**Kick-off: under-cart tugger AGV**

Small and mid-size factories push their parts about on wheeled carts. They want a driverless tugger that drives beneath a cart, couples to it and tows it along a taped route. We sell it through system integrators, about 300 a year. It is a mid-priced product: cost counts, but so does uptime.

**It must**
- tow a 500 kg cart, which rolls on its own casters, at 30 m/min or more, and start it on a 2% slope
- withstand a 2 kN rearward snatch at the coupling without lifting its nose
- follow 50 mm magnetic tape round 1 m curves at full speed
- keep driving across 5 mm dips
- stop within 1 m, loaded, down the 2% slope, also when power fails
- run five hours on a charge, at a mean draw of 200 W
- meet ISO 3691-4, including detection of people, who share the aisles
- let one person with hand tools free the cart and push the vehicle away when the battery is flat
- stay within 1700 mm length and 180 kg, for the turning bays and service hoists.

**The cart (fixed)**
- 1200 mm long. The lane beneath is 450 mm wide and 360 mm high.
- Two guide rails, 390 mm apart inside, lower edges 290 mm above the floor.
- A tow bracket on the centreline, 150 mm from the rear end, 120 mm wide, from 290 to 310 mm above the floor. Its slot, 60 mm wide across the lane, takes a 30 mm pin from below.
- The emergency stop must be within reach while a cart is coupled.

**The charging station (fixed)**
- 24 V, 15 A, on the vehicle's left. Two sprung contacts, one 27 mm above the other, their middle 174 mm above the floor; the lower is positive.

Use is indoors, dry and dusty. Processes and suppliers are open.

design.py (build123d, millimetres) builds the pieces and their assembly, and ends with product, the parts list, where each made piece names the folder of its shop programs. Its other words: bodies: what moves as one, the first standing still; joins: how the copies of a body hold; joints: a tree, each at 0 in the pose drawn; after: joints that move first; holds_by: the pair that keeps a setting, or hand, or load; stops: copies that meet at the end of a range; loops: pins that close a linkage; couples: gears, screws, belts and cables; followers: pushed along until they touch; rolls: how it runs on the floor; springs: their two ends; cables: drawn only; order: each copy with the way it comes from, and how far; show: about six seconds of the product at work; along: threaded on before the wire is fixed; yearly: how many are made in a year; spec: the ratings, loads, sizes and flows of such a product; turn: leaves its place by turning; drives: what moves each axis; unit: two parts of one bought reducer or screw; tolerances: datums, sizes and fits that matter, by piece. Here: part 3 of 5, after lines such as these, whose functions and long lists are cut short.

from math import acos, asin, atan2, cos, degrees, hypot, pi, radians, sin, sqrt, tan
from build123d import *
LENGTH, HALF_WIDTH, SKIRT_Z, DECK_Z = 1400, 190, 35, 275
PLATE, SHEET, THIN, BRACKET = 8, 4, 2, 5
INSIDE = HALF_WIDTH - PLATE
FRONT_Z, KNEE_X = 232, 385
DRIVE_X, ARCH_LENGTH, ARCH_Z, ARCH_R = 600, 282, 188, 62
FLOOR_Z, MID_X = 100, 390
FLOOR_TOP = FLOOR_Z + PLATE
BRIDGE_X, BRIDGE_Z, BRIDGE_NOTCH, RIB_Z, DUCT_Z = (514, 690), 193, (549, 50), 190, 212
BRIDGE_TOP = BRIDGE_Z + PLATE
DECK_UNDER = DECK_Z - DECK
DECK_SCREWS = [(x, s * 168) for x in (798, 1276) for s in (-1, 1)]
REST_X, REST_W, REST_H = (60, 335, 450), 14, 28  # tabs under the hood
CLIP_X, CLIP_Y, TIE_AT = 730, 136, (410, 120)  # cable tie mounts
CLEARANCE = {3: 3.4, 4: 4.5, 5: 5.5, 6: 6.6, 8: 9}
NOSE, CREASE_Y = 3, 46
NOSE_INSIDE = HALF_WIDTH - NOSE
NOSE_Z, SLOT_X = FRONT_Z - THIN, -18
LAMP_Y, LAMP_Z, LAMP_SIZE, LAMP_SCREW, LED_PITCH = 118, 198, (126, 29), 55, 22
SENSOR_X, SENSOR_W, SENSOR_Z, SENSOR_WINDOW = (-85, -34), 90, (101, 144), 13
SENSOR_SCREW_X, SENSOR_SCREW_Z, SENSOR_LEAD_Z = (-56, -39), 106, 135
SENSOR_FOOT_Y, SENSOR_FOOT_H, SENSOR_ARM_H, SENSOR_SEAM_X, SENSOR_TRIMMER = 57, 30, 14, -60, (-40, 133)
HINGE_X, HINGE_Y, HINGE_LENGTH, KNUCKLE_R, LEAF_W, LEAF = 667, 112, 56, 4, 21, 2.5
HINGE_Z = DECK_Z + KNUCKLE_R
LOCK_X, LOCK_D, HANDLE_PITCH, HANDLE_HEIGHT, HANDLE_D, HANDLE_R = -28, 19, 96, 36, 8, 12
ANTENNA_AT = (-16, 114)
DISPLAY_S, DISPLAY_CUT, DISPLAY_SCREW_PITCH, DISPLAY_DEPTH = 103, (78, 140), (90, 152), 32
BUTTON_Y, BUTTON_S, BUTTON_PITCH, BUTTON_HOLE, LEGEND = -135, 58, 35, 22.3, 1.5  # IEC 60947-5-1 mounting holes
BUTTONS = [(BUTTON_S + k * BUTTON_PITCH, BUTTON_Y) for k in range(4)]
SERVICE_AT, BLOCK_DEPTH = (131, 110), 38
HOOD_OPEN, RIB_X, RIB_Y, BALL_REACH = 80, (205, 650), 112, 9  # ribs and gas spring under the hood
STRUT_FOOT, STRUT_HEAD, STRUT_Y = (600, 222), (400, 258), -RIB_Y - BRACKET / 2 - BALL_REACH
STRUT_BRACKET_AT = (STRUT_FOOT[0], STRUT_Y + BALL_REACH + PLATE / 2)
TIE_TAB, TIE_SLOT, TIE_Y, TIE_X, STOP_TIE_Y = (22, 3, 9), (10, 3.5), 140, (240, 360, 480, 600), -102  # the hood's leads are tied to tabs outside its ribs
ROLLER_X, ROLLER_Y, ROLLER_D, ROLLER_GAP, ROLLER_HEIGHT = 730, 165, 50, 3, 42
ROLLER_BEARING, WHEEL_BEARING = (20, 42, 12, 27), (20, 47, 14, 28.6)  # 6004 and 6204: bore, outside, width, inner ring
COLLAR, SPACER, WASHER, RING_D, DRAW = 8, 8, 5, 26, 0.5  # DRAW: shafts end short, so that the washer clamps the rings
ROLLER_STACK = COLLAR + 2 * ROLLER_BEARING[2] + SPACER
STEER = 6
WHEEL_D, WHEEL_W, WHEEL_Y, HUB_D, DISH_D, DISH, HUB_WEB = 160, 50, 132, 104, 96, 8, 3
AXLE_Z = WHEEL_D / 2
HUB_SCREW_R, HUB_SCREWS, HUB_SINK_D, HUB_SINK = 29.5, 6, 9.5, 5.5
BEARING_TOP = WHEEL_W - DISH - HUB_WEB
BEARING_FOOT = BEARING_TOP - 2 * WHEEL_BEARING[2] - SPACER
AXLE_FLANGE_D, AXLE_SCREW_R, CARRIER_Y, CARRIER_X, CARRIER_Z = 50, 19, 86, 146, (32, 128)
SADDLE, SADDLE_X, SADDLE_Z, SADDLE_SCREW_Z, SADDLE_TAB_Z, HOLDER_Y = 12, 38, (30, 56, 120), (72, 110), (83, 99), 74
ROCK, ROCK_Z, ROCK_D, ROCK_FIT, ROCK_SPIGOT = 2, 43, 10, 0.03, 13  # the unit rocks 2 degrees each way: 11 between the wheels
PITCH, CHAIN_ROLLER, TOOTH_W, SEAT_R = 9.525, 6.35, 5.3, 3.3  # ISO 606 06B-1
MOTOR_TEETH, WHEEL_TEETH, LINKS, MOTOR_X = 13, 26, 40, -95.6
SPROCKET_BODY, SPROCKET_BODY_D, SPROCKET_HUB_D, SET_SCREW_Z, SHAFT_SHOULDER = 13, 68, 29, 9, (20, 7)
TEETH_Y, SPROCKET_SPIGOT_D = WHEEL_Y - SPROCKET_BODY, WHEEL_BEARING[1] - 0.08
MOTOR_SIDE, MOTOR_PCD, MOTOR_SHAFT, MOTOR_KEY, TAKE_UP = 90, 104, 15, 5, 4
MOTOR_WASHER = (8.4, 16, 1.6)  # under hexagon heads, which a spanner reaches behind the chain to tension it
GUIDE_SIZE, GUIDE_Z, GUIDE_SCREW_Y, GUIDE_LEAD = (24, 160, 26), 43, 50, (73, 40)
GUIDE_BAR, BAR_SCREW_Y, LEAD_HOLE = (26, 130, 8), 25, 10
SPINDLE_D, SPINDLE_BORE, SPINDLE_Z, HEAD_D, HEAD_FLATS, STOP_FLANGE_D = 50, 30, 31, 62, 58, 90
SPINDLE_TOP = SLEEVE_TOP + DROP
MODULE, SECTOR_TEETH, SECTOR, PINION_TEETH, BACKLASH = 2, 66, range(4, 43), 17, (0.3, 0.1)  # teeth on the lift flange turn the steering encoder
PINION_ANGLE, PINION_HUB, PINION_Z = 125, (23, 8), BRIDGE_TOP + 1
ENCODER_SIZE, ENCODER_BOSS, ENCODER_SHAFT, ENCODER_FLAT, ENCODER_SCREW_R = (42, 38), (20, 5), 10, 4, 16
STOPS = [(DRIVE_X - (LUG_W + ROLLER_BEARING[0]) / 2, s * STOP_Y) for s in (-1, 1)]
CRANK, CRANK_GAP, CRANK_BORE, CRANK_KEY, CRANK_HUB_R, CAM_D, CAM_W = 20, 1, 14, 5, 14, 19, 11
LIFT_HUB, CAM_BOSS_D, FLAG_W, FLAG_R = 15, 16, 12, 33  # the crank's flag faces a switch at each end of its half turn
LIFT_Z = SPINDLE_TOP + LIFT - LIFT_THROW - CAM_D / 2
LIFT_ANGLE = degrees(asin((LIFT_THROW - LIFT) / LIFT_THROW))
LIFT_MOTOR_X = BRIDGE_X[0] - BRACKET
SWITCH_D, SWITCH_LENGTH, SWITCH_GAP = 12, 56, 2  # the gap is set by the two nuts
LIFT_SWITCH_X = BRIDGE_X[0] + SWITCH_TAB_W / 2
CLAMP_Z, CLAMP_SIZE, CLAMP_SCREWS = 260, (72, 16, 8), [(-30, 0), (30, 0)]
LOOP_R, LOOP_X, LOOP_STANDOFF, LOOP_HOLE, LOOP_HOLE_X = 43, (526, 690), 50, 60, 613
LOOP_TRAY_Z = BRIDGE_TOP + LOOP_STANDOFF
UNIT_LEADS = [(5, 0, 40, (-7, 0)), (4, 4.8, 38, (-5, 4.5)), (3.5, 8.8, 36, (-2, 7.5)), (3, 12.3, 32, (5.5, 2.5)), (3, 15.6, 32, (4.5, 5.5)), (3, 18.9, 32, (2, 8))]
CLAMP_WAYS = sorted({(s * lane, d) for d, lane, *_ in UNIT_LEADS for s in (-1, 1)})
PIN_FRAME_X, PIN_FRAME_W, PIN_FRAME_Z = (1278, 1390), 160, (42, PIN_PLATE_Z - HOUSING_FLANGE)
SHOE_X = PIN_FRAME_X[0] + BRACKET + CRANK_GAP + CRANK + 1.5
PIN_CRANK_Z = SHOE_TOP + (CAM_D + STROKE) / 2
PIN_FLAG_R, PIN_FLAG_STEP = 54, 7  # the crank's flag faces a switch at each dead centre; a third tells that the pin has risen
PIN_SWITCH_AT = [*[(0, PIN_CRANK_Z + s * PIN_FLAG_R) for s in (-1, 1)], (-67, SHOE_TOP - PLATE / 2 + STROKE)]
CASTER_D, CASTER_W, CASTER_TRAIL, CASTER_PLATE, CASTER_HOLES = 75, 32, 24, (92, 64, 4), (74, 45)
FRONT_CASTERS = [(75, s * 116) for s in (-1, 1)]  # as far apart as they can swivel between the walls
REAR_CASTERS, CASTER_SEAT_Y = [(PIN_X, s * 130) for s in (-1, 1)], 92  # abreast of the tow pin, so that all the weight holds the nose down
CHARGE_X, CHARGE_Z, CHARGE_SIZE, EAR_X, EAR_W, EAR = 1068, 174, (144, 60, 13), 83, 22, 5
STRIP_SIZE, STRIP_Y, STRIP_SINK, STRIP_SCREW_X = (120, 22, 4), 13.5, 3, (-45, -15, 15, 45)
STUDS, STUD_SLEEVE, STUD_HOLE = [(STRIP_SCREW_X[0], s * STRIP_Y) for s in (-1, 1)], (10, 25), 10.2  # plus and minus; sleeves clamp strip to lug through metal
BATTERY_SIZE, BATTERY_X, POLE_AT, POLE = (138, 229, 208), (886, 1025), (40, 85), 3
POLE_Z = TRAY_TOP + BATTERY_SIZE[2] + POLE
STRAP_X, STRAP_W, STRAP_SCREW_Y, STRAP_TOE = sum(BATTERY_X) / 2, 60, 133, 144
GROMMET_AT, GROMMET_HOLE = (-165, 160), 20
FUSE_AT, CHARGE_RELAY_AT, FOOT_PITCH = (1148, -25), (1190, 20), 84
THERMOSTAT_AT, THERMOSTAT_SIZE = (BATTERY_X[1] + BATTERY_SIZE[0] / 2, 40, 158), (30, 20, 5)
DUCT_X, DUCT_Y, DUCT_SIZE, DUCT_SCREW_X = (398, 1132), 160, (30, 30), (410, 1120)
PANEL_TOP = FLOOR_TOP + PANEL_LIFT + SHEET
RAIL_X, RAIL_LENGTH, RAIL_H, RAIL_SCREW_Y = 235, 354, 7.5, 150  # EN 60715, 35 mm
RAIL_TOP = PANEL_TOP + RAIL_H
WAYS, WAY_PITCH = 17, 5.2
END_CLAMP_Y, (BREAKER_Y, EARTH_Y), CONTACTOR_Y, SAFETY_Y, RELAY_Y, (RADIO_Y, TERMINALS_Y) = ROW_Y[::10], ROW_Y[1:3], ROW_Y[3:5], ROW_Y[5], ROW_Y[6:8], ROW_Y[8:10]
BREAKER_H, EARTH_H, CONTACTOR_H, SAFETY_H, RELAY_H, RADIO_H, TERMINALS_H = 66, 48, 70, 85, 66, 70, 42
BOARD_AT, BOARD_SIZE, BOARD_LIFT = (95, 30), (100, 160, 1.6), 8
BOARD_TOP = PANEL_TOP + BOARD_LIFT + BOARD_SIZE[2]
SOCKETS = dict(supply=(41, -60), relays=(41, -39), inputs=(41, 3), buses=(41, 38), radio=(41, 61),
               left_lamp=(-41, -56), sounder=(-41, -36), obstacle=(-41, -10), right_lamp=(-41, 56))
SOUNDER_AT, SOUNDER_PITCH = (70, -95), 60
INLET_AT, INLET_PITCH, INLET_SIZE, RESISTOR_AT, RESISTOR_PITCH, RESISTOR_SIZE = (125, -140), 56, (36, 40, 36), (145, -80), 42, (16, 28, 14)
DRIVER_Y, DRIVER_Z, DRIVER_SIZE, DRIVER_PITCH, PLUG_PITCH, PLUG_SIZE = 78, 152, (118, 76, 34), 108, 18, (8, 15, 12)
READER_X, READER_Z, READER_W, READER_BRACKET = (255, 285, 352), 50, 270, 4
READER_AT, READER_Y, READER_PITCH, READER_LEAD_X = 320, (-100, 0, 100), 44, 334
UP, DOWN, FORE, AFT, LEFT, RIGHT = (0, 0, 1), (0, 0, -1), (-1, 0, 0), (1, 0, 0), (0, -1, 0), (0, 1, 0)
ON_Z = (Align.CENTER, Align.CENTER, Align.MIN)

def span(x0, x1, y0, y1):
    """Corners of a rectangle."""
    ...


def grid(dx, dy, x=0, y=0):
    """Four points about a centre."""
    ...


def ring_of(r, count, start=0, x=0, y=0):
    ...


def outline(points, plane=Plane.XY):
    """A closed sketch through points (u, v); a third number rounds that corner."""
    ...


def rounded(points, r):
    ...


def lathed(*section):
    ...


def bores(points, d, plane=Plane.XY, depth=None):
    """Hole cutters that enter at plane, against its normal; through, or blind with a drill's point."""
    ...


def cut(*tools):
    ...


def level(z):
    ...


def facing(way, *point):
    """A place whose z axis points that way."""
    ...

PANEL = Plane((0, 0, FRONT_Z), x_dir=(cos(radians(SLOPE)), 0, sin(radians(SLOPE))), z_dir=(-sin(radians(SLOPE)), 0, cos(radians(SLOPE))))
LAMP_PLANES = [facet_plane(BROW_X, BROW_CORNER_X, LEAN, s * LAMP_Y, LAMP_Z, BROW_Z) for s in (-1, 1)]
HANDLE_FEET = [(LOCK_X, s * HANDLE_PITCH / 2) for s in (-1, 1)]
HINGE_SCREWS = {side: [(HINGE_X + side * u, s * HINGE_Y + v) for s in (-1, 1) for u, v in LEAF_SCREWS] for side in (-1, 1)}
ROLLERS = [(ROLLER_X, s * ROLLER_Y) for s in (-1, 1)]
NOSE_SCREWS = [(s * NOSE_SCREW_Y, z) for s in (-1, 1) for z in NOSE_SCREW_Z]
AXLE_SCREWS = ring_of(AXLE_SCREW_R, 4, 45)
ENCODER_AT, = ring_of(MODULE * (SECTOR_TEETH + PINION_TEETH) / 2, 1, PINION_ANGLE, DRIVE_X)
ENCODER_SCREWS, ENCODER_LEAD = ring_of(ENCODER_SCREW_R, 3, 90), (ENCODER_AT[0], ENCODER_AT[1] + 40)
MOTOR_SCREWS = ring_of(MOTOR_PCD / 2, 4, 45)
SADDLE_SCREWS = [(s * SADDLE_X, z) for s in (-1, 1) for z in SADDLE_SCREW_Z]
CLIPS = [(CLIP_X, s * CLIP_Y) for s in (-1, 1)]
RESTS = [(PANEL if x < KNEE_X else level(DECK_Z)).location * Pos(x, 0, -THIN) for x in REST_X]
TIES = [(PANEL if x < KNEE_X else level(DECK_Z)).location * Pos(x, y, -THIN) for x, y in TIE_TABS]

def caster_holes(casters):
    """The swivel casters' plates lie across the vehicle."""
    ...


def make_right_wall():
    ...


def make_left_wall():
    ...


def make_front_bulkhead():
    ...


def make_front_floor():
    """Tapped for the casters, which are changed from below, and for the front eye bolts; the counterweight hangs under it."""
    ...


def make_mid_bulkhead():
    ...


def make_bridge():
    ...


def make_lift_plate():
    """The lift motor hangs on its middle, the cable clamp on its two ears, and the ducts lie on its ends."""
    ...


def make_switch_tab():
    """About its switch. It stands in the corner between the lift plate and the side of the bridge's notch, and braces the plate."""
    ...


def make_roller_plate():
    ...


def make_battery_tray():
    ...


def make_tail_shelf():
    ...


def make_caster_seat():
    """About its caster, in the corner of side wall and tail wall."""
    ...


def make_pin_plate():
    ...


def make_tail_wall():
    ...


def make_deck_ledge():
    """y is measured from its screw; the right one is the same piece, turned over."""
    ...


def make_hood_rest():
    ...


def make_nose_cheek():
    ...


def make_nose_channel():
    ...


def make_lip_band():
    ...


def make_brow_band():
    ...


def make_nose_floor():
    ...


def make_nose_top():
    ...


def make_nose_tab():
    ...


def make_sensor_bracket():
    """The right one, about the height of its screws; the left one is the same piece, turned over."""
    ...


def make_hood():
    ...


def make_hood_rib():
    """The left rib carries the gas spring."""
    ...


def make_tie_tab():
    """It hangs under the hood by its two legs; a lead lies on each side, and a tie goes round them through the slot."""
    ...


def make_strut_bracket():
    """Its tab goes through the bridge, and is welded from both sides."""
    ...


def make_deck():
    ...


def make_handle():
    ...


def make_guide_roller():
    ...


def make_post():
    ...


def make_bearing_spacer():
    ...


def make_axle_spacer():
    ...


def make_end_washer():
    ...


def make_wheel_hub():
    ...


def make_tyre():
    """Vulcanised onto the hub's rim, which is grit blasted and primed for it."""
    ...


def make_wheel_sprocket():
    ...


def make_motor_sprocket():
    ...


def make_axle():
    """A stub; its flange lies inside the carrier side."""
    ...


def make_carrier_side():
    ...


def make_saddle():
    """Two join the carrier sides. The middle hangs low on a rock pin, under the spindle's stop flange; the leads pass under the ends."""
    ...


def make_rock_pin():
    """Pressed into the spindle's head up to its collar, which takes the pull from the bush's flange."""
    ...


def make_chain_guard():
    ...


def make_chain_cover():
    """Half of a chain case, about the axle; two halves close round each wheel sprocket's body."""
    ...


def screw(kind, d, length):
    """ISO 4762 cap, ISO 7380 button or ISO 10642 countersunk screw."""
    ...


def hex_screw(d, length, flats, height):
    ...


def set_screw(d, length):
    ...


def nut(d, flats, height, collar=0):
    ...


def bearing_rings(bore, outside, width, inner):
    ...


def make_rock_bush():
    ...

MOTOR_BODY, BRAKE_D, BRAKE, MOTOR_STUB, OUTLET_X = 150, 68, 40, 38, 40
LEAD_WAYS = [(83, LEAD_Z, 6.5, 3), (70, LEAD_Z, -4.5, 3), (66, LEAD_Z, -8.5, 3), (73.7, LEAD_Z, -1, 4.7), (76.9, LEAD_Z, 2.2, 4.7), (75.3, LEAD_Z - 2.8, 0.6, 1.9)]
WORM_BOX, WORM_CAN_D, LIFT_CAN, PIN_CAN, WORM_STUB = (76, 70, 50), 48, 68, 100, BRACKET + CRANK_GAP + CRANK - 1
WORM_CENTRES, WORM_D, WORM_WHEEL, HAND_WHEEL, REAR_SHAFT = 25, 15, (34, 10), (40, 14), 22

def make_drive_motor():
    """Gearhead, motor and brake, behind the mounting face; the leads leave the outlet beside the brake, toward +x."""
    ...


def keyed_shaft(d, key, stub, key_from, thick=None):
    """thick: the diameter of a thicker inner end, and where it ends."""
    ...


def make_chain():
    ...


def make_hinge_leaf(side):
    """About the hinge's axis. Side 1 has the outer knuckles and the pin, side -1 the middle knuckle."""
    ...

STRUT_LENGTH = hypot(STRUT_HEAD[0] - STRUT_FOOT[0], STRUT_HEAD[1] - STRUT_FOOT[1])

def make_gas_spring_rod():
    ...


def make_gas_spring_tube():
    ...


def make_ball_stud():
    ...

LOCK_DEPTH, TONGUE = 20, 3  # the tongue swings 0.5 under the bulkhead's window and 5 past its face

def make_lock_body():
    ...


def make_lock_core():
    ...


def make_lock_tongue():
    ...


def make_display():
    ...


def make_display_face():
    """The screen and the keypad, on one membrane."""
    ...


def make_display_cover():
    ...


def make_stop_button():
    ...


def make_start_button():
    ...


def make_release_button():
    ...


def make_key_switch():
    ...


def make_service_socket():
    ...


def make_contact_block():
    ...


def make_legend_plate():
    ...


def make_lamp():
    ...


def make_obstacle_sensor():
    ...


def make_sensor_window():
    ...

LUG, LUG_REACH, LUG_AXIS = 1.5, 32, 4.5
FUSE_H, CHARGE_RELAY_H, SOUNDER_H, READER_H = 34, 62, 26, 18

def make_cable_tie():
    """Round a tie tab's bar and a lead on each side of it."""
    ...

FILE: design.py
def make_cable_clamp():
    face = level(CLAMP_SIZE[2])
    with BuildPart() as clamp:
        extrude(outline(rounded(grid(*CLAMP_SIZE[:2]), 2)), CLAMP_SIZE[2])
        cut(bores(CLAMP_SCREWS, CLEARANCE[4], face), *[bores([(y, 0)], d, face) for y, d in CLAMP_WAYS])
    return clamp.part


HOLDER_WEB = 4


def make_cable_holder():
    with BuildPart() as holder:
        Box(16, 22, 10, align=ON_Z)
        with Locations((0, 0, 10)):
            CounterBoreHole(CLEARANCE[3] / 2, 3.5, 10 - HOLDER_WEB)
    return holder.part


# ---- Where the copies stand

HOME = Location()
FLIP = Rot(180, 0, 0)
UNIT = Location((DRIVE_X, 0, 0), (0, 0, STEER))
HALVES = [UNIT, UNIT * Rot(0, 0, 180)]  # the front motor drives the left wheel, the rear one the right
WHEELS = [h * facing(LEFT, 0, -WHEEL_Y, AXLE_Z) for h in HALVES]
MOTORS = [h * facing(LEFT, MOTOR_X, -CARRIER_Y, AXLE_Z) for h in HALVES]
SHAFTS = [m * Rot(0, 0, 180) for m in MOTORS]
PINIONS = [m * Pos(0, 0, TEETH_Y - CARRIER_Y) for m in SHAFTS]
WORMS = [facing(AFT, LIFT_MOTOR_X, 0, LIFT_Z), facing(AFT, PIN_FRAME_X[0], 0, PIN_CRANK_Z)]
WORM_SHAFTS = [WORMS[0] * Rot(0, 0, -LIFT_ANGLE), WORMS[1] * Rot(0, 0, 90)]
CRANKS = [w * Pos(0, 0, BRACKET + CRANK_GAP) for w in WORM_SHAFTS]
LIFT_SWITCHES = [facing((0, -s, 0), LIFT_SWITCH_X, 0, LIFT_Z) for s in (-1, 1)]  # lowered on the left, lifted on the right
PIN_TARGETS_X = [PIN_FRAME_X[0] + BRACKET + CRANK_GAP + PIN_FLAG_STEP] * 2 + [SHOE_X]  # crank down, crank up, pin risen
SWITCHES = [*[s * Pos(0, 0, -FLAG_R - SWITCH_GAP) for s in LIFT_SWITCHES], *[facing(AFT, x - SWITCH_GAP, *p) for x, p in zip(PIN_TARGETS_X, PIN_SWITCH_AT)]]
SWITCH_SEATS = [*[s * Pos(0, 0, -BRIDGE_NOTCH[1]) for s in LIFT_SWITCHES], *[facing(AFT, PIN_FRAME_X[0], *p) for p in PIN_SWITCH_AT]]
SWITCH_NUTS = [seat * side for side in (FLIP, Pos(0, 0, BRACKET)) for seat in SWITCH_SEATS]
ENCODER = Pos(*ENCODER_AT, BRIDGE_Z)
ENCODER_TURN = Rot(0, 0, PINION_ANGLE + 180 + ((PINION_ANGLE - STEER) * SECTOR_TEETH + 180) / PINION_TEETH)
STEERING_PINION = Pos(*ENCODER_AT, PINION_Z) * ENCODER_TURN
CLAMP = facing(AFT, BRIDGE_X[0], 0, CLAMP_Z)
CHARGE = facing(LEFT, CHARGE_X, -HALF_WIDTH, CHARGE_Z)

STRIP_Z = CHARGE_SIZE[2] - STRIP_SINK
CHARGE_LUGS = [CHARGE * Pos(*p, STRIP_Z - STUD_SLEEVE[1]) * FLIP * Rot(0, 0, turn) for p, turn in zip(STUDS, (0, 180))]
BAR = UNIT * facing(FORE, -CARRIER_X - THIN, 0, GUIDE_Z) * Rot(0, 0, 90)
GUIDE = BAR * Pos(0, 0, GUIDE_BAR[2])
HOLDERS = [*[Pos(*p, DECK_Z - PLATE) * FLIP for p in CLIPS], Pos(*TIE_AT, DUCT_Z), *[h * Pos(-SADDLE_X, HOLDER_Y, SADDLE_Z[1]) * FLIP for h in HALVES]]
HOOD = PANEL.location
DISPLAY = HOOD * Pos(DISPLAY_S, 0)
LAMPS = [p.location for p in LAMP_PLANES]
POLES = [(x + k * POLE_AT[0], s * POLE_AT[1]) for x, k in zip(BATTERY_X, (-1, 1)) for s in (-1, 1)]  # 0 V, +12 V; +24 V, +12 V
LUGS = [Pos(*POLES[k], POLE_Z + n * LUG) * Rot(0, 0, turn) for k, n, turn in ((0, 0, 180), (1, 0, 0), (2, 0, 0), (3, 0, 180), (0, 1, 0))]
CASTER_BOLTS = caster_holes(FRONT_CASTERS + REAR_CASTERS)
CASTER_AXLES = [(x + CASTER_TRAIL, y, CASTER_D / 2) for x, y in FRONT_CASTERS] + [(x, y, CASTER_D / 2) for x, y in REAR_CASTERS]
ROLLER_BEARING_Z = [DECK_Z + COLLAR, DECK_Z + COLLAR + ROLLER_BEARING[2] + SPACER]
WHEEL_BEARING_Z = [BEARING_FOOT, BEARING_TOP - WHEEL_BEARING[2]]
BALLS = [(x, STRUT_Y, z) for x, z in (STRUT_FOOT, STRUT_HEAD)]
STRUT = Plane(BALLS[0], x_dir=RIGHT, z_dir=Vector(BALLS[1]) - Vector(BALLS[0])).location


def on(points, z, place=HOME, down=False):
    return [place * Pos(*p, z) * (FLIP if down else HOME) for p in points]


def at(places, piece):
    return [place * piece for place in places]


def spot(place, *point):
    return tuple(round(v, 3) for v in (place * Pos(*point or (0, 0, 0))).position)


def heading(place, way=UP):
    return tuple(round(v, 6) for v in (place * Pos(*way)).position - place.position)


def lead(d, colour, *runs):
    """A cable. Each run is a body and the corners that it passes there; the corners are rounded to 3.4 diameters."""
    through = []
    for body, *corners in runs:
        points = [Vector(p) for p in corners]
        ways = [(b - a).normalized() for a, b in zip(points, points[1:])]
        passes = [(points[0], ways[0])]
        for p, a, b in zip(points[1:], ways, ways[1:]):
            half = radians(a.get_angle(b)) / 2
            reach = 3.4 * d * tan(half)
            crown = [(p + (b - a).normalized() * (3.4 * d * (1 / cos(half) - 1)), (a + b).normalized())] if half > 0.4 else []
            passes += [(p - a * reach, a), *crown, (p + b * reach, b)]
        passes.append((points[-1], ways[-1]))
        through += [[body, [round(v, 2) for v in p], [round(v, 4) for v in way]] for p, way in passes]
    return {"d": d, "finish": colour + " rubber", "through": through}


def arch(start, end, z):
    """Up from one terminal, across at z, and down onto another."""
    return [start, (*start[:2], z), (*end[:2], z), end]


def onto(end, z, *before):
    return [*before, (*end[:2], z), end]


def terminal(y, height, x=30):
    return (RAIL_X + x, y, RAIL_TOP + height)


def strip_way(k):
    return terminal(TERMINALS_Y + WAY_PITCH * (k - (WAYS - 1) / 2), TERMINALS_H, 26)


def socket(name):
    return (BOARD_AT[0] + SOCKETS[name][0], BOARD_AT[1] + SOCKETS[name][1], BOARD_TOP)


def to_board(start, name, x=165):
    return onto(socket(name), start[2], start, (x, *start[1:]))


def ducted(y, z, end, start=DUCT_X[1] + 6, cross_z=None):
    """Forward along a duct, then across to a terminal."""
    return onto(end, cross_z or z, (start, y, z), (DUCT_X[0] - 20, y, z), (end[0] + 45, end[1], cross_z or z))


def beside_tab(x, y, d, side):
    """Where a lead lies against a tie tab; side 1 is the outboard one."""
    return spot(HOOD if x < KNEE_X else Pos(0, 0, DECK_Z), x, y + side * (TIE_TAB[1] + d) / 2 * (1 if y > 0 else -1), -THIN - (TIE_SLOT[1] + TIE_TAB[2]) / 2)


def from_hood(d, colour, first, s, side, lane, end, cross_z):
    """From a fitting along the tie tabs on side s of the hood, in a slack loop below the hinge, past a tie on the frame, and forward again in a duct."""
    tabs = [beside_tab(x, s * TIE_Y, d, side) for x in (TIE_X[0] - TIE_TAB[0], KNEE_X - 2, TIE_X[-1] + TIE_TAB[0])]
    y, sag, tied, turn = s * (CLIP_Y + side * d / 2), DUCT_Z + 12, DECK_Z - PLATE - 13, CLIP_X + 33 - 4 * side
    wide = y + s * 6.8 * d
    return lead(d, colour, ("hood", *first, *tabs, (HINGE_X - 30, y, tabs[-1][2] - 8)),
                ("frame", (HINGE_X + 11, y, sag), (HINGE_X + 21, y, sag), (CLIP_X - 16, y, tied), (turn, y, tied), (turn, wide, tied), (CLIP_X - 5, wide, tied), *ducted(*lane, end, HINGE_X - 10, cross_z)))


def up_spindle(half, k, *rest, start=None):
    """Tied under a saddle, through the spindle's head and up its bore; then aft in an arch, round the loop on the tray, and forward through the clamp."""
    s, (d, lane, rise, (u, v)), (y, z, *bore) = 1 - 2 * half, UNIT_LEADS[k], LEAD_WAYS[k]
    local = [*(start or [(MOTOR_X + OUTLET_X, y, z)]), (bore[0], y, z), (*bore, z), (*bore, AXLE_Z)]
    mouth, lies, lane = SPINDLE_TOP + PLATE - 2, LOOP_TRAY_Z + THIN + d / 2, s * lane
    cable = lead(d, "black", ("drive unit", *[spot(HALVES[half], *p) for p in local]), ("spindle", *[(DRIVE_X + u, s * v, h) for h in (BRIDGE_Z, mouth)]))
    slant, fan = sqrt(0.5), lane - s * v
    loop = [((DRIVE_X + u + rise * (1 - slant), s * v + fan / 2, mouth + rise * slant), Vector(slant, fan / rise, slant).normalized()), ((DRIVE_X + u + rise, lane, mouth + rise), AFT)]
    aft, side = LOOP_X[1], LOOP_X[0] + 2 * LOOP_R
    for x, hand, angle, climb in [*[(aft, -1, a, 0) for a in range(90, -91, -45)], (side, -1, -90, 0), (side, -1, -135, 0.2), (side, -1, -180, 0.5), (LOOP_X[0], 1, 45, 0.8)]:
        out = Vector(1, 0).rotate(Axis.Z, angle)
        loop.append((Vector(x, -LOOP_R, lies + climb * (CLAMP_Z - lies)) + out * (LOOP_R - hand * lane), out.rotate(Axis.Z, 90 * hand)))
    cable["through"] += [["frame", [round(c, 2) for c in p], [round(c, 4) for c in way]] for p, way in loop]
    cable["through"] += lead(d, "black", ("frame", (LOOP_X[0], -lane, CLAMP_Z), (DRIVE_X - 150, -lane, CLAMP_Z), *rest))["through"]
    return cable


def cables():
    lug = [spot(p, LUG_REACH, 0, LUG_AXIS) for p in LUGS]
    plus, minus = [spot(p, LUG_REACH, 0, LUG_AXIS) for p in CHARGE_LUGS]
    fuse = [(FUSE_AT[0] + x, FUSE_AT[1] + y, FLOOR_TOP + FUSE_H) for x, y in ((0, -20), (7, 20), (-7, 20))]
    relay = [(CHARGE_RELAY_AT[0] + x, CHARGE_RELAY_AT[1] + y, FLOOR_TOP + CHARGE_RELAY_H) for x, y in ((0, -18), (-8, 18), (14, 18))]
    driver = lambda side, k, y=0: (MID_X - DRIVER_SIZE[2] / 2 + 3, side * (DRIVER_Y + (k - 2) * PLUG_PITCH + y), DRIVER_Z + DRIVER_SIZE[1] / 2 + PLUG_SIZE[0])
    worm = [spot(w, WORM_BOX[0] / 2 + can - 10, WORM_CENTRES, -(WORM_BOX[2] + WORM_CAN_D) / 2) for w, can in zip(WORMS, (LIFT_CAN, PIN_CAN))]
    switch = [spot(s, 0, 0, -SWITCH_LENGTH) for s in SWITCHES]
    inlet = lambda y: (INLET_AT[0] + INLET_SIZE[1] / 2, INLET_AT[1] + y, PANEL_TOP + 22)
    resistor = lambda x: (RESISTOR_AT[0] + x, RESISTOR_AT[1], PANEL_TOP + RESISTOR_SIZE[2])
    pole = lambda k, y, x: terminal(CONTACTOR_Y[k] + y, CONTACTOR_H, x)
    block = lambda k, side=1: spot(HOOD, BUTTONS[k][0], BUTTON_Y + side * 14.5, -30)
    base = lambda k, x: spot(HOOD, BUTTONS[k][0] + x, BUTTON_Y, -THIN - BLOCK_DEPTH)
    low = lambda k, x: spot(HOOD, BUTTONS[k][0] + x, BUTTON_Y, -THIN - BLOCK_DEPTH - 12)
    front = lambda y, length, z: (RAIL_X - length / 2, y, z)
    frame = lambda d, colour, *corners: lead(d, colour, ("frame", *corners))
    return [
        frame(6, "red", lug[1], *[(STRAP_X + x, lug[1][1], lug[1][2] + up) for x, up in ((-62, 0), (-42, 5), (42, 5), (62, 0))], lug[3]),  # battery link
        frame(6, "red", lug[2], (fuse[0][0], *lug[2][1:]), (*fuse[0][:2], 185), fuse[0]),
        frame(6, "red", fuse[1], (*fuse[1][:2], 221), (1185, -168, 221), *ducted(-168, 221, terminal(BREAKER_Y - 18, BREAKER_H), 900)[1:]),
        frame(6, "blue", lug[0], (790, *lug[0][1:]), (790, -160, 252), *ducted(-160, 221, terminal(EARTH_Y, EARTH_H, 26), 735)),
        frame(6, "red", *onto(relay[0], 205, plus, (1068, *plus[1:]), (1088, *GROMMET_AT), (1140, *GROMMET_AT), (relay[0][0], -70, 205))),
        frame(6, "red", *arch(relay[1], fuse[2], 196)),
        frame(6, "blue", minus, (955, *minus[1:]), (915, -132, minus[2]), (915, -132, lug[4][2]), (915, *lug[4][1:]), lug[4]),
        frame(4, "grey", relay[2], (*relay[2][:2], 221), (1195, 170, 221), *ducted(170, 221, strip_way(13))[1:]),
        frame(3, "grey", (THERMOSTAT_AT[0] + THERMOSTAT_SIZE[2], *THERMOSTAT_AT[1:]), (CHARGE_RELAY_AT[0] - 24, *THERMOSTAT_AT[1:])),
        frame(5, "black", worm[1], (1205, *worm[1][1:]), (1170, 151, 221), *ducted(151, 221, terminal(RELAY_Y[0], RELAY_H), cross_z=238)[1:]),
        frame(4, "grey", switch[2], (1219, *switch[2][1:]), (1219, 16, 230), (1190, 164, 228), *ducted(164, 228, strip_way(12))[1:]),
        frame(4, "grey", switch[3], (1205, *switch[3][1:]), (1175, 158, 228), *ducted(158, 228, strip_way(11))[1:]),
        frame(4, "grey", switch[4], (1222, *switch[4][1:]), (1222, switch[4][1], 246), (1195, 161, 238), *ducted(161, 238, strip_way(14))[1:]),
        frame(5, "black", *onto(terminal(RELAY_Y[1], RELAY_H), 230, worm[0], (446, *worm[0][1:]), (422, TIE_AT[1] - 6, 226), (398, TIE_AT[1] - 6, 226), (370, TIE_AT[1] - 6, 240), (295, RELAY_Y[1], 230))),
        frame(4, "grey", *onto(strip_way(5), 232, switch[0], spot(SWITCHES[0], 0, 0, -SWITCH_LENGTH - 15), (440, -104, 222), (385, -104, 233))),
        frame(4, "grey", *onto(strip_way(8), 216, switch[1], (LIFT_SWITCH_X, TIE_AT[1], LIFT_Z), (440, TIE_AT[1], 225), (395, TIE_AT[1], 225), (365, TIE_AT[1] + 2, 214))),
        frame(5, "grey", *onto(strip_way(9), 212, spot(ENCODER, 0, ENCODER_SIZE[0] / 2, -22), (*ENCODER_LEAD, BRIDGE_Z - 22), (*ENCODER_LEAD, 225), (500, TIE_AT[1] + 6, 225), (395, TIE_AT[1] + 6, 225), (365, TIE_AT[1] + 8, 214))),
        *[up_spindle(half, k, *onto(driver(2 * half - 1, plug, y), CLAMP_Z - 2)) for half in (0, 1) for k, plug, y in ((1, 1, 0), (3, 2, -4), (4, 2, 0), (5, 2, 4))],  # Hall encoders and phases
        *[up_spindle(half, 2, *onto(strip_way(15 + half), z, (400, y, CLAMP_Z + 5), (320, 110 + y, z))) for half, y, z in ((0, -8, 252), (1, 8, 250))],  # brakes
        up_spindle(0, 0, *onto(strip_way(6), 246, (385, 0, CLAMP_Z - 5), (300, 100, 246)), start=[(-CARRIER_X - THIN - GUIDE_BAR[2], *GUIDE_LEAD), (-130, *GUIDE_LEAD), (-100, *LEAD_WAYS[0][:2])]),
        # the brakes' plus: from the control rail through the safety relay's third output to the two brake terminals
        frame(3, "red", *arch(terminal(TERMINALS_Y - 31, TERMINALS_H, -26), terminal(SAFETY_Y + 6, SAFETY_H, -44), 232)),
        frame(3, "red", *arch(terminal(SAFETY_Y + 6, SAFETY_H, -27), terminal(strip_way(15)[1], TERMINALS_H, -26), 245)),
        *[frame(4, "red", *arch(pole(1, y, 30), driver(side, 3), z)) for side, y, z in ((-1, -15, 226), (1, -9, 226))],
        *[frame(4, "blue", *arch(terminal(EARTH_Y + y, EARTH_H, -26), driver(side, 4), z)) for side, y, z in ((-1, -6, 216), (1, 6, 218))],
        frame(4, "grey", *arch(driver(-1, 0), strip_way(0), 213)),
        frame(4, "grey", *arch(driver(1, 0), strip_way(7), 213)),
        *[frame(4, "grey", *onto(strip_way(k), z, (READER_LEAD_X, y, READER_Z), (READER_LEAD_X, y, z), (300, strip_way(k)[1] - 4, z)))
          for k, y, z in zip((2, 3, 4), READER_Y, (194, 200, 206))],
        frame(5, "red", *arch(terminal(BREAKER_Y - 18, BREAKER_H, -32), pole(0, -12, -32), 224)),
        frame(3, "red", *arch(terminal(BREAKER_Y + 18, BREAKER_H, -37), pole(0, 12, -37), 230)),
        *[frame(d, "red", *arch(pole(0, y, 30), pole(1, y, -32), z)) for d, y, z in ((5, -12, 225), (3, 12, 220))],
        *[frame(2.5, "red", *arch(resistor(x), pole(1, -18, to), z)) for x, to, z in ((10, -36, 215), (-10, 25, 234))],
        *[frame(3, "red", *arch(pole(1, y, 30), terminal(to, RELAY_H, -30), z)) for y, to, z in zip((10, 14), RELAY_Y, (230, 234))],
        frame(3, "red", *arch(terminal(BREAKER_Y, BREAKER_H, -38), terminal(TERMINALS_Y - 25, TERMINALS_H, -26), 240)),
        frame(5, "red", inlet(-12), front(inlet(-12)[1], 82, inlet(-12)[2])),
        frame(5, "blue", inlet(12), (162, *inlet(12)[1:]), (182, EARTH_Y - 6, inlet(12)[2]), front(EARTH_Y - 6, 60, inlet(12)[2])),
        frame(3, "red", *to_board(front(TERMINALS_Y - 24, 60, 169), "supply", 172)),
        frame(3, "blue", *to_board(front(EARTH_Y, 60, 156), "supply")),
        *[frame(3, "blue", front(EARTH_Y + y, 60, 175), (x, EARTH_Y + y, 175), (x, to, 175), front(to, 76, 175)) for y, x, to in zip((6, -6), (176, 170), RELAY_Y)],
        *[frame(3, "grey", *to_board(front(y, 76, z), "relays")) for y, z in zip(RELAY_Y, (150, 155))],
        frame(4, "yellow", *to_board(front(SAFETY_Y, 99, 163), "relays")),
        *[frame(3, "yellow", terminal(SAFETY_Y, z, 49.5), terminal(SAFETY_Y, z, 66), terminal(y, z, 66), terminal(y, z, 39)) for y, z in zip(CONTACTOR_Y, (30, 40))],  # coil and mirror contact
        frame(7, "grey", *to_board(front(TERMINALS_Y - 34, 60, 162), "inputs", 175)),
        frame(6, "grey", *to_board(front(TERMINALS_Y - 10, 60, 162), "buses", 180)),
        frame(4, "grey", *to_board(front(RADIO_Y, 90, 178), "radio")),
        frame(5, "black", (SENSOR_X[1], 0, SENSOR_LEAD_Z), (5, 0, SENSOR_LEAD_Z), (30, 5, 182), (160, SAFETY_Y - 5, 182), front(SAFETY_Y - 5, 99, 182)),
        frame(4, "black", *onto(socket("obstacle"), 182, front(SAFETY_Y + 5, 99, 182))),
        *[frame(4, "black", *onto(socket(name), 172, spot(p, 0, 0, -7), spot(p, 0, 0, -25), (20, s * 100, 188))) for s, p, name in zip((-1, 1), LAMPS, ("left_lamp", "right_lamp"))],
        frame(3, "black", *arch((*SOUNDER_AT, PANEL_TOP + SOUNDER_H), socket("sounder"), 163)),
        *[lead(2.5, "grey", ("hood", base(k, 6), low(k, 6), low(k + 1, -6), base(k + 1, -6))) for k in (1, 2)],
        lead(4, "grey", ("hood", spot(HOOD, SERVICE_AT[0], SERVICE_AT[1] - 14.5, -24), spot(HOOD, SERVICE_AT[0], (DISPLAY_CUT[1] - 1) / 2, -24))),
        from_hood(4, "yellow", [block(0), spot(HOOD, BUTTON_S, STOP_TIE_Y - 3.5, -30), *[beside_tab(x, STOP_TIE_Y, 4, 1) for x in (DISPLAY_S - 15, 175)]], -1, -1, (-152, 222), terminal(SAFETY_Y, SAFETY_H, 38), 242),
        from_hood(5, "grey", [spot(HOOD, BUTTONS[3][0] + x, -TIE_Y - 4, -24) for x in (14.5, 27)], -1, 1, (-164, 230), strip_way(1), 251),
        from_hood(5, "grey", [spot(HOOD, DISPLAY_S + (DISPLAY_CUT[0] - 1) / 2, 55, -22), spot(HOOD, 170, 55, -22)], 1, -1, (152, 230), strip_way(10), 232),
        from_hood(3, "black", [(*ANTENNA_AT, FRONT_Z - 14), (*ANTENNA_AT, 204), (30, TIE_Y, 212), beside_tab(DISPLAY_S - 20, TIE_Y, 3, 1)], 1, 1, (168, 234), terminal(RADIO_Y, RADIO_H, 36), 243),
    ]


def named(piece, first, last=None):
    """named("Pin", 4): Pin-1 to Pin-4; named("Pin", 3, 4): Pin-3 and Pin-4."""
    return [f"{piece}-{k}" for k in (range(1, first + 1) if last is None else range(first, last + 1))]


def put(copies, way=UP, travel=40):
    return {"put": [copies] if isinstance(copies, str) else copies, "from": list(way), "travel": travel}


def thread(d, pitch, start, end, male=False):
    return {"male": male, "d": d, "pitch": pitch, "from": list(start), "to": list(end)}


def made(material, finish, *names):
    return {name: {"folder": name.lower().replace(" ", "_"), "material": material, "finish": finish} for name in names}


def unit(name, finish, grams, *threads, **more):
    return {"bought": name, "finish": finish, "grams": grams, **({"threads": list(threads)} if threads else {}), **more}


def steps():
    outward = [heading(w) for w in WHEELS]
    ends = [heading(h, FORE) for h in HALVES]
    normal, inward = tuple(PANEL.z_dir), tuple(-PANEL.z_dir)
    both = lambda k, *pieces: [f"{p}-{k}" for p in pieces]
    edge = lambda k: [*both(k, "Caster seat", "Deck ledge"), *named("Hood rest", 6)[k - 1::2]]
    frame = [put("Left wall-1"), *[put(member, RIGHT, 380) for member in TENONED], put(edge(1), RIGHT, 380), {"group": "right wall", "steps": [put("Right wall-1"), put(edge(2), LEFT)]},
             put("@right wall", RIGHT, 130), put("Front bulkhead-1", FORE), put("Roller plate-1"), put("Tail shelf-1", AFT), put("Tail wall-1", AFT), put(named("Switch tab", 2), UP, 90), put("Strut bracket-1")]
    nose = [put("Nose channel-1"), put("Nose cheek-1", LEFT), put("Nose cheek-2", RIGHT), put(named("Nose tab", 4), AFT), put("Lip band-1", FORE), put("Brow band-1", FORE),
            put("Nose floor-1", DOWN), put("Nose top-1"), put("Nose grommet-1", AFT), put(named("Sensor bracket", 2), FORE, 100), put(named("Bracket screw", 2), FORE, 90), put(named("Bracket nut", 2), AFT),
            put(["Obstacle sensor-1", "Sensor window-1"], FORE, 80), put(named("Sensor screw, thread lock", 2), LEFT), put(named("Sensor screw, thread lock", 3, 4), RIGHT)]
    for k, lamp in enumerate(LAMPS, 1):
        nose += [put(f"Lamp-{k}", heading(lamp)), put(named("Lamp screw", 2 * k - 1, 2 * k), heading(lamp))]
    wheels, drive = [], [put("Spindle-1"), *[put(piece, end) for k, end in zip((1, 2), ends) for piece in (f"Rock pin-{k}", f"@saddle {k}")]]
    for k, out in zip((1, 2), outward):
        back = tuple(-v for v in out)
        wheels.append({"group": f"wheel {k}", "steps": [
            put(f"Wheel hub-{k}"), put(f"Tyre-{k}", out, 60), put(both(2 * k, "Wheel bearing inner", "Wheel bearing outer"), back, 60), put(f"Bearing spacer-{k}", back),
            put(both(2 * k - 1, "Wheel bearing inner", "Wheel bearing outer"), back), put(f"Wheel sprocket-{k}", back), put(named("Hub screw, thread lock", 6 * k - 5, 6 * k), out, 60)]})
        wheels.append({"group": f"saddle {k}", "steps": [put(f"Saddle-{k}"), put(f"Rock bush-{k}", ends[2 - k]), put(f"Cable holder-{k + 3}", DOWN), put(f"Holder screw-{k + 3}", DOWN)]})
        wheels.append({"group": f"side {k}", "steps": [put(f"Carrier side-{k}"), put(f"Axle-{k}", back, 90), put(both(k, "Drive motor", "Drive motor shaft"), back, 50),
                                                       *[put(named(piece, 4 * k - 3, 4 * k), out) for piece in ("Stub screw", "Motor washer", "Motor screw")]]})
        drive += [put(f"@side {k}", out, 230), put(named("Saddle screw", 4 * k - 3, 4 * k), out)]
    for k, out, end in zip((1, 2), outward, ends):
        drive += [put(f"Motor sprocket-{k}", out), put(f"Set screw-{k}", end), put(f"Axle spacer-{k}", out, 90), put(f"@wheel {k}", out, 90), put(f"End washer-{k}", out),
                  put(f"Axle screw-{k}", out), {"put": [f"Chain-{k}"], "in_place": "opened"}]
    for k, end, more in zip((1, 2), ends, ([put("Sensor bar-1", ends[0]), put(named("Bar screw", 2), ends[1]), put("Guard grommet-1", ends[0])], [])):
        wheels.append({"group": f"guard {k}", "steps": [put(f"Chain guard-{k}"), put(named("Chain cover", 2 * k - 1, 2 * k), DOWN, 100), *more]})
        drive += [put(f"@guard {k}", end, 160), put(named("Guard screw, thread lock", 4 * k - 3, 4 * k), end)]
    drive += [put("Guide sensor-1", ends[0]), put(named("Guide screw", 2), ends[0]), *[put(p, UP, 170) for p in ("Thrust bearing-1", "Spring seat-1", "Suspension spring-1")]]
    sleeve = [put("Sleeve-1"), put("Spindle bush-1", DOWN), put("Spindle bush-2"), put("Spindle wiper-1", DOWN)]
    housing = [put("Pin housing-1"), put("Pin bush-1", DOWN), put("Pin bush-2"), put("Wiper ring-1"), put("Pin collar-1")]
    pin = [put("Pin frame-1"), put(named("Proximity switch", 3, 5), FORE, 70), put(named("Switch nut", 3, 5), FORE, 50), put(named("Switch nut", 8, 10), AFT, 20),
           put(both(1, "Worm motor", "Worm motor shaft", "Worm motor rotor"), FORE, 70), put(named("Worm screw", 5, 8), AFT), put("Pin crank-1", AFT), put("Set screw-4", UP, 20), put("Cam roller-2", AFT),
           put("@housing", UP, 90), put(named("Pin frame screw", 2), DOWN, 20), put("Tow pin-1", UP, 150), put("Pin shoe-1", AFT, 100), put("Shoe screw-1", DOWN, 20), put(["Pin spring-1", "Spring guide-1"], AFT, 80),
           put("Guide rod-1", AFT), put(named("Rod screw", 2), DOWN)]
    panel = [put("Electrical plate-1"), put("Rail-1"), put(named("Panel screw, thread lock", 2)), put("Sounder-1"), put(named("Sounder screw", 2)), put(named("Board standoff", 8)),
             put("Controller board-1"), put(named("Board screw", 8)), put(["Charging socket-1", "Precharge resistor-1"]), put(named("Foot screw", 4)), *[put(device) for device in RAIL_DEVICES], put("End clamp-1", LEFT), put("End clamp-2", RIGHT)]
    charging = [put("Charging block-1"), put(named("Charging strip", 2), LEFT), put(named("Strip screw", 6) + named("Terminal screw", 2), LEFT, 50), put(named("Terminal sleeve", 2), RIGHT)]
    hood = [put("Hood-1"), put(named("Hood rib", 2), DOWN), put(named("Tie tab", len(TIES)), DOWN), put(["Display-1", "Display face-1", "Display cover-1"], normal, 60), put(named("Display screw", 4), inward), put(named("Legend plate", 4), normal),
            put(["Stop button-1", "Key switch-1", "Start button-1", "Release button-1", "Service socket-1"], normal), put(["Stop contacts-1", *named("Contact block", 3), "Service connector-1"], inward),
            put(["Lock body-1", "Lock core-1"]), put("Lock nut-1", DOWN), put("Handle-1"), put(named("Handle screw, thread lock", 2), DOWN), put("Antenna socket-1"), put("Antenna nut-1", DOWN),
            *[put(both(k, "Hood leaf", "Frame leaf")) for k in (1, 2)], put(named("Hinge screw", 4)), put(named("Hinge nut", 4), DOWN), put("Lock tongue-1", DOWN), put("Tongue screw-1", DOWN),
            {"put": named("Cable tie", len(TIES)), "in_place": "tied"}]
    rollers = [{"group": f"roller {k}", "steps": [put(f"Guide roller-{k}"), put(both(2 * k, "Roller bearing inner", "Roller bearing outer"), DOWN, 50), put(f"Bearing spacer-{k + 2}", DOWN),
                                                  put(both(2 * k - 1, "Roller bearing inner", "Roller bearing outer"), DOWN), put(f"Post-{k}", DOWN, 50)]} for k in (1, 2)]
    groups = dict(nose=nose, drive=drive, sleeve=sleeve, housing=housing, pin=pin, panel=panel, charging=charging, hood=hood, strap=[put("Battery strap-1"), put("Strap pad-1", DOWN, 220)],
                  tray=[put("Lead tray-1"), put("Tray grommet-1")])
    return [
        *frame, *wheels, *rollers, *[{"group": name, "steps": group} for name, group in groups.items()],
        *[{"put": [f"Cable duct-{k}"], "path": [[0, 10 * way, 0], [0, 0, 21], [-1200, 0, 0]]} for k, way in ((1, 1), (2, -1))], put(named("Duct screw", 4)),
        *[{"put": [f"Cable holder-{k}"], "path": [[0, 0, -12], [0, 30 * way, 0], [0, 0, -270]]} for k, way in ((1, 1), (2, -1))], put(named("Holder screw", 2), DOWN), put("Cable holder-3", UP, 80), put("Holder screw-3"),
        put(named("Floor grommet", 4)), put(named("Battery pad", 2), UP, 220), put(named("Clinch nut", 4), DOWN),
        put("@nose", FORE), *[put(s, AFT, 20) for s in named("Nose screw, thread lock", 4)],
        *[put(both(k, "Caster plate", "Caster fork", "Caster wheel"), DOWN, 110) for k in (1, 2)], *[put(both(k, "Fixed caster", "Fixed caster wheel"), DOWN, 110) for k in (1, 2)],
        put(named("Caster screw", 8), DOWN, 110), *[{"put": [screw], "path": [[0, 0, -18], [0, 3 if k % 4 > 1 else -3, 0], [0, 0, -90]]} for k, screw in enumerate(named("Caster screw", 9, 16))],
        put("Counterweight-1", DOWN, 110), put(named("Weight screw, thread lock", 4)),
        put("Reader bracket-1", DOWN, 110), put(named("Reader mount screw, thread lock", 2), DOWN), put(["Marker reader-1", "Tag reader-1", "Marker reader-2"], DOWN), put(named("Reader screw", 6), DOWN),
        {"put": both(1, "Lift motor", "Lift motor shaft", "Lift hand wheel"), "path": [[-22, 0, 0], [0, 0, 120]]}, put(named("Worm screw", 4), AFT), {"put": ["Lift crank-1"], "path": [[15, 0, 0], [0, 0, 90]]},
        put("Set screw-3", heading(CRANKS[0], AFT), 8), put("Cam roller-1", AFT, 22),
        *[{"put": [piece], "path": [[0, s * slide, 0], [0, 0, 80]]} for k, s in ((1, -1), (2, 1)) for piece, slide in ((f"Proximity switch-{k}", 18), (f"Switch nut-{k}", 43), (f"Switch nut-{k + 5}", -11))],
        put(both(1, "Steering encoder", "Steering encoder shaft"), DOWN, 200), put(named("Encoder screw", 3)),
        put("@sleeve", UP, 140), put(named("Sleeve screw", 4)), put("@drive", DOWN, 240),  # the frame is lowered onto the spindle, and its weight closes the spring
        {"put": ["Lift flange-1"], "turn": {"at": [DRIVE_X, 0, 0], "axis": list(UP), "angle": -90 - STEER}, "path": [[0, 0, 30], [-4, 0, 0], [0, 0, 50]]}, put(named("Flange screw", 5)), put("Spindle grommet-1"),
        put("Steering pinion-1", UP, 80), put("Set screw-5", heading(STEERING_PINION, AFT), 20), put(named("Post", 3, 4)), put(named("Stop screw", 2), UP, 60), put("Cable clamp-1"), put(named("Clamp screw", 2), AFT),
        put(named("Tray standoff", 4), UP, 80), {"put": ["@tray"], "path": [[280, 0, 0], [0, 0, 60]]}, put(named("Tray screw, thread lock", 4)),
        put("@pin", DOWN, 280), put(named("Housing screw", 4)),
        put(named("Motor driver", 2), FORE, 30), put(named("Driver screw", 4), FORE), put(named("Panel standoff", 4)), put("@panel", UP, 160), put(named("Standoff screw, thread lock", 4)),
        put(["Main fuse-1", "Charging contactor-1"], UP, 180), put(named("Shelf screw", 4)), put("Grommet-1", AFT), put("@charging", LEFT, 50), put(named("Ear screw, thread lock", 2), LEFT),
        put(named("Charging lug", 2), RIGHT), put(named("Terminal nut", 2), RIGHT),
        {"put": ["@hood"], "path": [[-5.5, 0, 0], [0, 0, 80]]}, put(named("Hinge screw", 5, 8)),
        # the gas spring's two studs are screwed in with the hood propped open, where it has its free length
        {"put": ["Gas spring rod-1", "Gas spring tube-1", *named("Ball stud", 2)], "path": [[0, -13, 0], [0, 0, -12], [450, 0, 0], [0, 0, 92]]},
        put(named("Battery", 2), UP, 250), put("@strap", UP, 250), put(named("Strap screw, thread lock", 4)), put(named("Cable lug", 4)), put("Cable lug-5"), put(named("Pole screw", 4)), put(named("Pole cap", 4)),
        {"put": ["Battery thermostat-1"], "path": [[50, 0, 0], [0, 0, 140]]}, put(["@roller 1", "@roller 2"]), put(named("End washer", 3, 4)), put(named("Roller screw", 2), UP, 70),
        put("Deck-1"), put(named("Deck screw", 4)),
    ]


TENONED = ["Front floor-1", "Mid bulkhead-1", "Bridge-1", "Lift plate-1", "Battery tray-1", "Pin plate-1"]
RAIL_DEVICES = ["Breakers-1", "Return terminal-1", *named("Drive contactor", 2), "Safety relay-1", *named("Motor relay", 2), "Radio modem-1", "Terminal strip-1"]

if __name__ == "__main__":
    sides = (-1, 1)
    wheel_inner, wheel_outer = bearing_rings(*WHEEL_BEARING)
    roller_inner, roller_outer = bearing_rings(*ROLLER_BEARING)
    wheel_bearings = [w * Pos(0, 0, z) for w in WHEELS for z in WHEEL_BEARING_Z]
    roller_bearings = [Pos(*r, z) for r in ROLLERS for z in ROLLER_BEARING_Z]
    pole_screws = on(POLES[:1], POLE_Z + 2 * LUG) + on(POLES[1:], POLE_Z + LUG)
    stubs = [h * facing(LEFT, 0, -CARRIER_Y, AXLE_Z) for h in HALVES]
    set_screws = [*[p * facing(AFT, MOTOR_SHAFT / 2 + 7, 0, -TOOTH_W - SET_SCREW_Z) for p in PINIONS], *[c * facing(AFT, CRANK_BORE / 2 + 7, 0, hub / 2) for c, hub in zip(CRANKS, (LIFT_HUB, CRANK))],
                  STEERING_PINION * facing(AFT, ENCODER_FLAT + 5, 0, PINION_HUB[1] / 2)]
    hinges = [Pos(HINGE_X, s * HINGE_Y, HINGE_Z) for s in sides]
    rests = [rest * Rot(0, 0, turn) * Pos(0, INSIDE - REST_W / 2) for rest in RESTS for turn in (180, 0)]
    m4x6, m4x8, m4x10, m4x12, m5x12 = screw("button", 4, 6), screw("button", 4, 8), screw("sunk", 4, 10), screw("button", 4, 12), screw("button", 5, 12)
    m3x6, m6x16, m6x20, m6x12 = screw("button", 3, 6), screw("sunk", 6, 16), screw("cap", 6, 20), screw("button", 6, 12)
    assembly = Compound(children=[
        Pos(0, -HALF_WIDTH) * make_left_wall(),  # Left wall-1
        Pos(0, INSIDE) * make_right_wall(),  # Right wall-1
        HOME * make_front_bulkhead(),  # Front bulkhead-1
        Pos(0, 0, FLOOR_Z) * make_front_floor(),  # Front floor-1
        HOME * make_mid_bulkhead(),  # Mid bulkhead-1
        Pos(0, 0, BRIDGE_Z) * make_bridge(),  # Bridge-1
        Pos(LIFT_MOTOR_X, 0) * make_lift_plate(),  # Lift plate-1
        *at([Pos(LIFT_SWITCH_X, s * (BRIDGE_NOTCH[1] - BRACKET / 2), LIFT_Z) for s in sides], make_switch_tab()),  # Switch tab
        Pos(0, 0, DECK_Z) * make_roller_plate(),  # Roller plate-1
        HOME * make_battery_tray(),  # Battery tray-1
        Pos(0, 0, FLOOR_TOP) * make_tail_shelf(),  # Tail shelf-1
        *at([Pos(*p, FLOOR_Z) * Rot(0, 0, turn) for p, turn in zip(REAR_CASTERS, (180, 0))], make_caster_seat()),  # Caster seat
        Pos(0, 0, DECK_UNDER) * make_pin_plate(),  # Pin plate-1
        Pos(LENGTH - SHEET, 0) * make_tail_wall(),  # Tail wall-1
        *at([Pos(0, y, DECK_UNDER - SHEET / 2) * (FLIP if y > 0 else HOME) for _, y in DECK_SCREWS[:2]], make_deck_ledge()),  # Deck ledge
        *at(rests, make_hood_rest()),  # Hood rest

        *at([Pos(0, -HALF_WIDTH), Pos(0, NOSE_INSIDE)], make_nose_cheek()),  # Nose cheek
        HOME * make_nose_channel(),  # Nose channel-1
        HOME * make_lip_band(),  # Lip band-1
        HOME * make_brow_band(),  # Brow band-1
        Pos(0, 0, SKIRT_Z) * make_nose_floor(),  # Nose floor-1
        Pos(0, 0, NOSE_Z) * make_nose_top(),  # Nose top-1
        *at([facing(AFT, -PLATE / 2, y, z) * Rot(0, 0, 180 * (y > 0)) for y, z in NOSE_SCREWS], make_nose_tab()),  # Nose tab
        *at([facing(AFT, SHEET, *p) for p in NOSE_SCREWS], m6x12),  # Nose screw, thread lock
        *at(LAMPS, make_lamp()),  # Lamp
        *at([p * Pos(s * LAMP_SCREW, 0, 3) for p in LAMPS for s in sides], m3x6),  # Lamp screw
        *at([Pos(0, 0, SENSOR_SCREW_Z) * turn for turn in (FLIP, HOME)], make_sensor_bracket()),  # Sensor bracket
        *at([facing(FORE, SLOT_X - THIN, s * SENSOR_FOOT_Y, SENSOR_SCREW_Z) for s in sides], m4x12),  # Bracket screw
        *at([facing(AFT, SLOT_X + NOSE, s * SENSOR_FOOT_Y, SENSOR_SCREW_Z) for s in sides], nut(4, 7, 3.2, 1.8)),  # Bracket nut
        HOME * make_obstacle_sensor(),  # Obstacle sensor-1
        HOME * make_sensor_window(),  # Sensor window-1
        *at([facing((0, s, 0), x, s * (SENSOR_W / 2 + THIN), SENSOR_SCREW_Z) for s in sides for x in SENSOR_SCREW_X], m4x8),  # Sensor screw, thread lock
        HOME * make_hood(),  # Hood-1
        Pos(LOCK_X, 0, FRONT_Z) * make_handle(),  # Handle-1
        *at(on(HANDLE_FEET, NOSE_Z, down=True), screw("button", 4, 10)),  # Handle screw, thread lock
        Pos(LOCK_X, 0, FRONT_Z) * make_lock_body(),  # Lock body-1
        Pos(LOCK_X, 0, FRONT_Z) * make_lock_core(),  # Lock core-1
        Pos(LOCK_X, 0, NOSE_Z) * FLIP * nut(LOCK_D, 22, 4),  # Lock nut-1
        Pos(LOCK_X, 0, FRONT_Z - LOCK_DEPTH) * make_lock_tongue(),  # Lock tongue-1
        Pos(LOCK_X, 0, FRONT_Z - LOCK_DEPTH - TONGUE) * FLIP * m4x8,  # Tongue screw-1
        Pos(*ANTENNA_AT, FRONT_Z) * lathed((0, -14), (8, -14), (8, 0), (12, 0), (12, 1, 0.5), (7, 1), (7, -1), (0, -1)),  # Antenna socket-1
        Pos(*ANTENNA_AT, NOSE_Z) * FLIP * nut(8, 11, 2.5),  # Antenna nut-1
        DISPLAY * make_display(),  # Display-1
        DISPLAY * make_display_face(),  # Display face-1
        DISPLAY * make_display_cover(),  # Display cover-1
        *at(on(grid(*DISPLAY_SCREW_PITCH), -THIN, DISPLAY, True), m3x6),  # Display screw
        *at(on(BUTTONS, 0, HOOD), make_legend_plate()),  # Legend plate
        HOOD * Pos(*BUTTONS[0], LEGEND) * make_stop_button(),  # Stop button-1
        HOOD * Pos(*BUTTONS[1], LEGEND) * make_key_switch(),  # Key switch-1
        HOOD * Pos(*BUTTONS[2], LEGEND) * make_start_button(),  # Start button-1
        HOOD * Pos(*BUTTONS[3], LEGEND) * make_release_button(),  # Release button-1
        HOOD * Pos(*SERVICE_AT) * make_service_socket(),  # Service socket-1
        HOOD * Pos(*BUTTONS[0], -THIN) * make_contact_block(),  # Stop contacts-1
        *at(on(BUTTONS[1:], -THIN, HOOD), make_contact_block()),  # Contact block
        HOOD * Pos(*SERVICE_AT, -THIN) * make_contact_block(),  # Service connector-1
        *at([Pos(0, s * RIB_Y) for s in sides], make_hood_rib()),  # Hood rib
        *at(TIES, make_tie_tab()),  # Tie tab
        *at(TIES, make_cable_tie()),  # Cable tie
        STRUT * make_gas_spring_rod(),  # Gas spring rod-1
        STRUT * Pos(0, 0, STRUT_LENGTH) * make_gas_spring_tube(),  # Gas spring tube-1
        *at([facing(RIGHT, *p) for p in BALLS], make_ball_stud()),  # Ball stud
        Pos(*STRUT_BRACKET_AT, BRIDGE_TOP) * make_strut_bracket(),  # Strut bracket-1
        *at(hinges, make_hinge_leaf(-1)),  # Hood leaf
        *at(hinges, make_hinge_leaf(1)),  # Frame leaf
        *at(on(HINGE_SCREWS[-1] + HINGE_SCREWS[1], DECK_Z + LEAF), m4x10),  # Hinge screw
        *at(on(HINGE_SCREWS[-1], DECK_Z - THIN, down=True), nut(4, 7, 3.2)),  # Hinge nut
        Pos(0, 0, DECK_Z) * make_deck(),  # Deck-1
        *at(on(DECK_SCREWS, DECK_Z), m4x10),  # Deck screw
        *at(on(ROLLERS, DECK_Z) + on(STOPS, BRIDGE_TOP), make_post()),  # Post
        *at(on(ROLLERS, DECK_Z + ROLLER_GAP), make_guide_roller()),  # Guide roller
        *at(roller_bearings, roller_inner),  # Roller bearing inner
        *at(roller_bearings, roller_outer),  # Roller bearing outer
        *at([w * Pos(0, 0, BEARING_FOOT + WHEEL_BEARING[2]) for w in WHEELS] + on(ROLLERS, ROLLER_BEARING_Z[1] - SPACER), make_bearing_spacer()),  # Bearing spacer
        *at([w * Pos(0, 0, BEARING_TOP) for w in WHEELS] + on(ROLLERS, DECK_Z + ROLLER_STACK), make_end_washer()),  # End washer
        *at(on(ROLLERS, DECK_Z + ROLLER_STACK + WASHER), screw("sunk", 8, 55)),  # Roller screw
        *at([h * Pos(-SADDLE_X, 0) for h in HALVES], make_saddle()),  # Saddle
        *at([h * facing(FORE, SADDLE / 2 - SADDLE_X, 0, ROCK_Z) for h in HALVES], make_rock_bush()),  # Rock bush
        *at([h * facing(FORE, -HEAD_FLATS / 2, 0, ROCK_Z) for h in HALVES], make_rock_pin()),  # Rock pin
        *at([h * Pos(0, -CARRIER_Y) for h in HALVES], make_carrier_side()),  # Carrier side
        *at([h * facing(LEFT, x, -CARRIER_Y - PLATE, z) for h in HALVES for x, z in SADDLE_SCREWS], m6x20),  # Saddle screw
        *at(stubs, make_axle()),  # Axle
        *at([p for stub in stubs for p in on(AXLE_SCREWS, PLATE, stub)], m6x20),  # Stub screw
        *at([h * facing(LEFT, 0, -CARRIER_Y - PLATE, AXLE_Z) for h in HALVES], make_axle_spacer()),  # Axle spacer
        *at([w * Pos(0, 0, BEARING_TOP + WASHER) for w in WHEELS], screw("sunk", 8, 20)),  # Axle screw
        *at(WHEELS, make_wheel_hub()),  # Wheel hub
        *at(WHEELS, make_tyre()),  # Tyre
        *at(wheel_bearings, wheel_inner),  # Wheel bearing inner
        *at(wheel_bearings, wheel_outer),  # Wheel bearing outer
        *at(WHEELS, make_wheel_sprocket()),  # Wheel sprocket
        *at([p for w in WHEELS for p in on(ring_of(HUB_SCREW_R, HUB_SCREWS), WHEEL_W - DISH - HUB_SINK, w)], screw("cap", 5, 45)),  # Hub screw, thread lock
        *at(MOTORS, make_drive_motor()),  # Drive motor
        *at(SHAFTS, keyed_shaft(MOTOR_SHAFT, MOTOR_KEY, MOTOR_STUB, 12, SHAFT_SHOULDER)),  # Drive motor shaft
        *at([p for m in MOTORS for p in on(MOTOR_SCREWS, PLATE, m)], lathed(*span(*MOTOR_WASHER[:2], 0, MOTOR_WASHER[2]))),  # Motor washer
        *at([p for m in MOTORS for p in on(MOTOR_SCREWS, PLATE + MOTOR_WASHER[2], m)], hex_screw(8, 20, 13, 5.3)),  # Motor screw
        *at(PINIONS, make_motor_sprocket()),  # Motor sprocket
        *at(set_screws, set_screw(4, 5)),  # Set screw
        *at([w * Pos(0, 0, -SPROCKET_BODY - TOOTH_W / 2) for w in WHEELS], make_chain()),  # Chain
        *at(HALVES, make_chain_guard()),  # Chain guard
        *at([h * Pos(0, 0, AXLE_Z) * turn for h in HALVES for turn in (HOME, FLIP)], make_chain_cover()),  # Chain cover
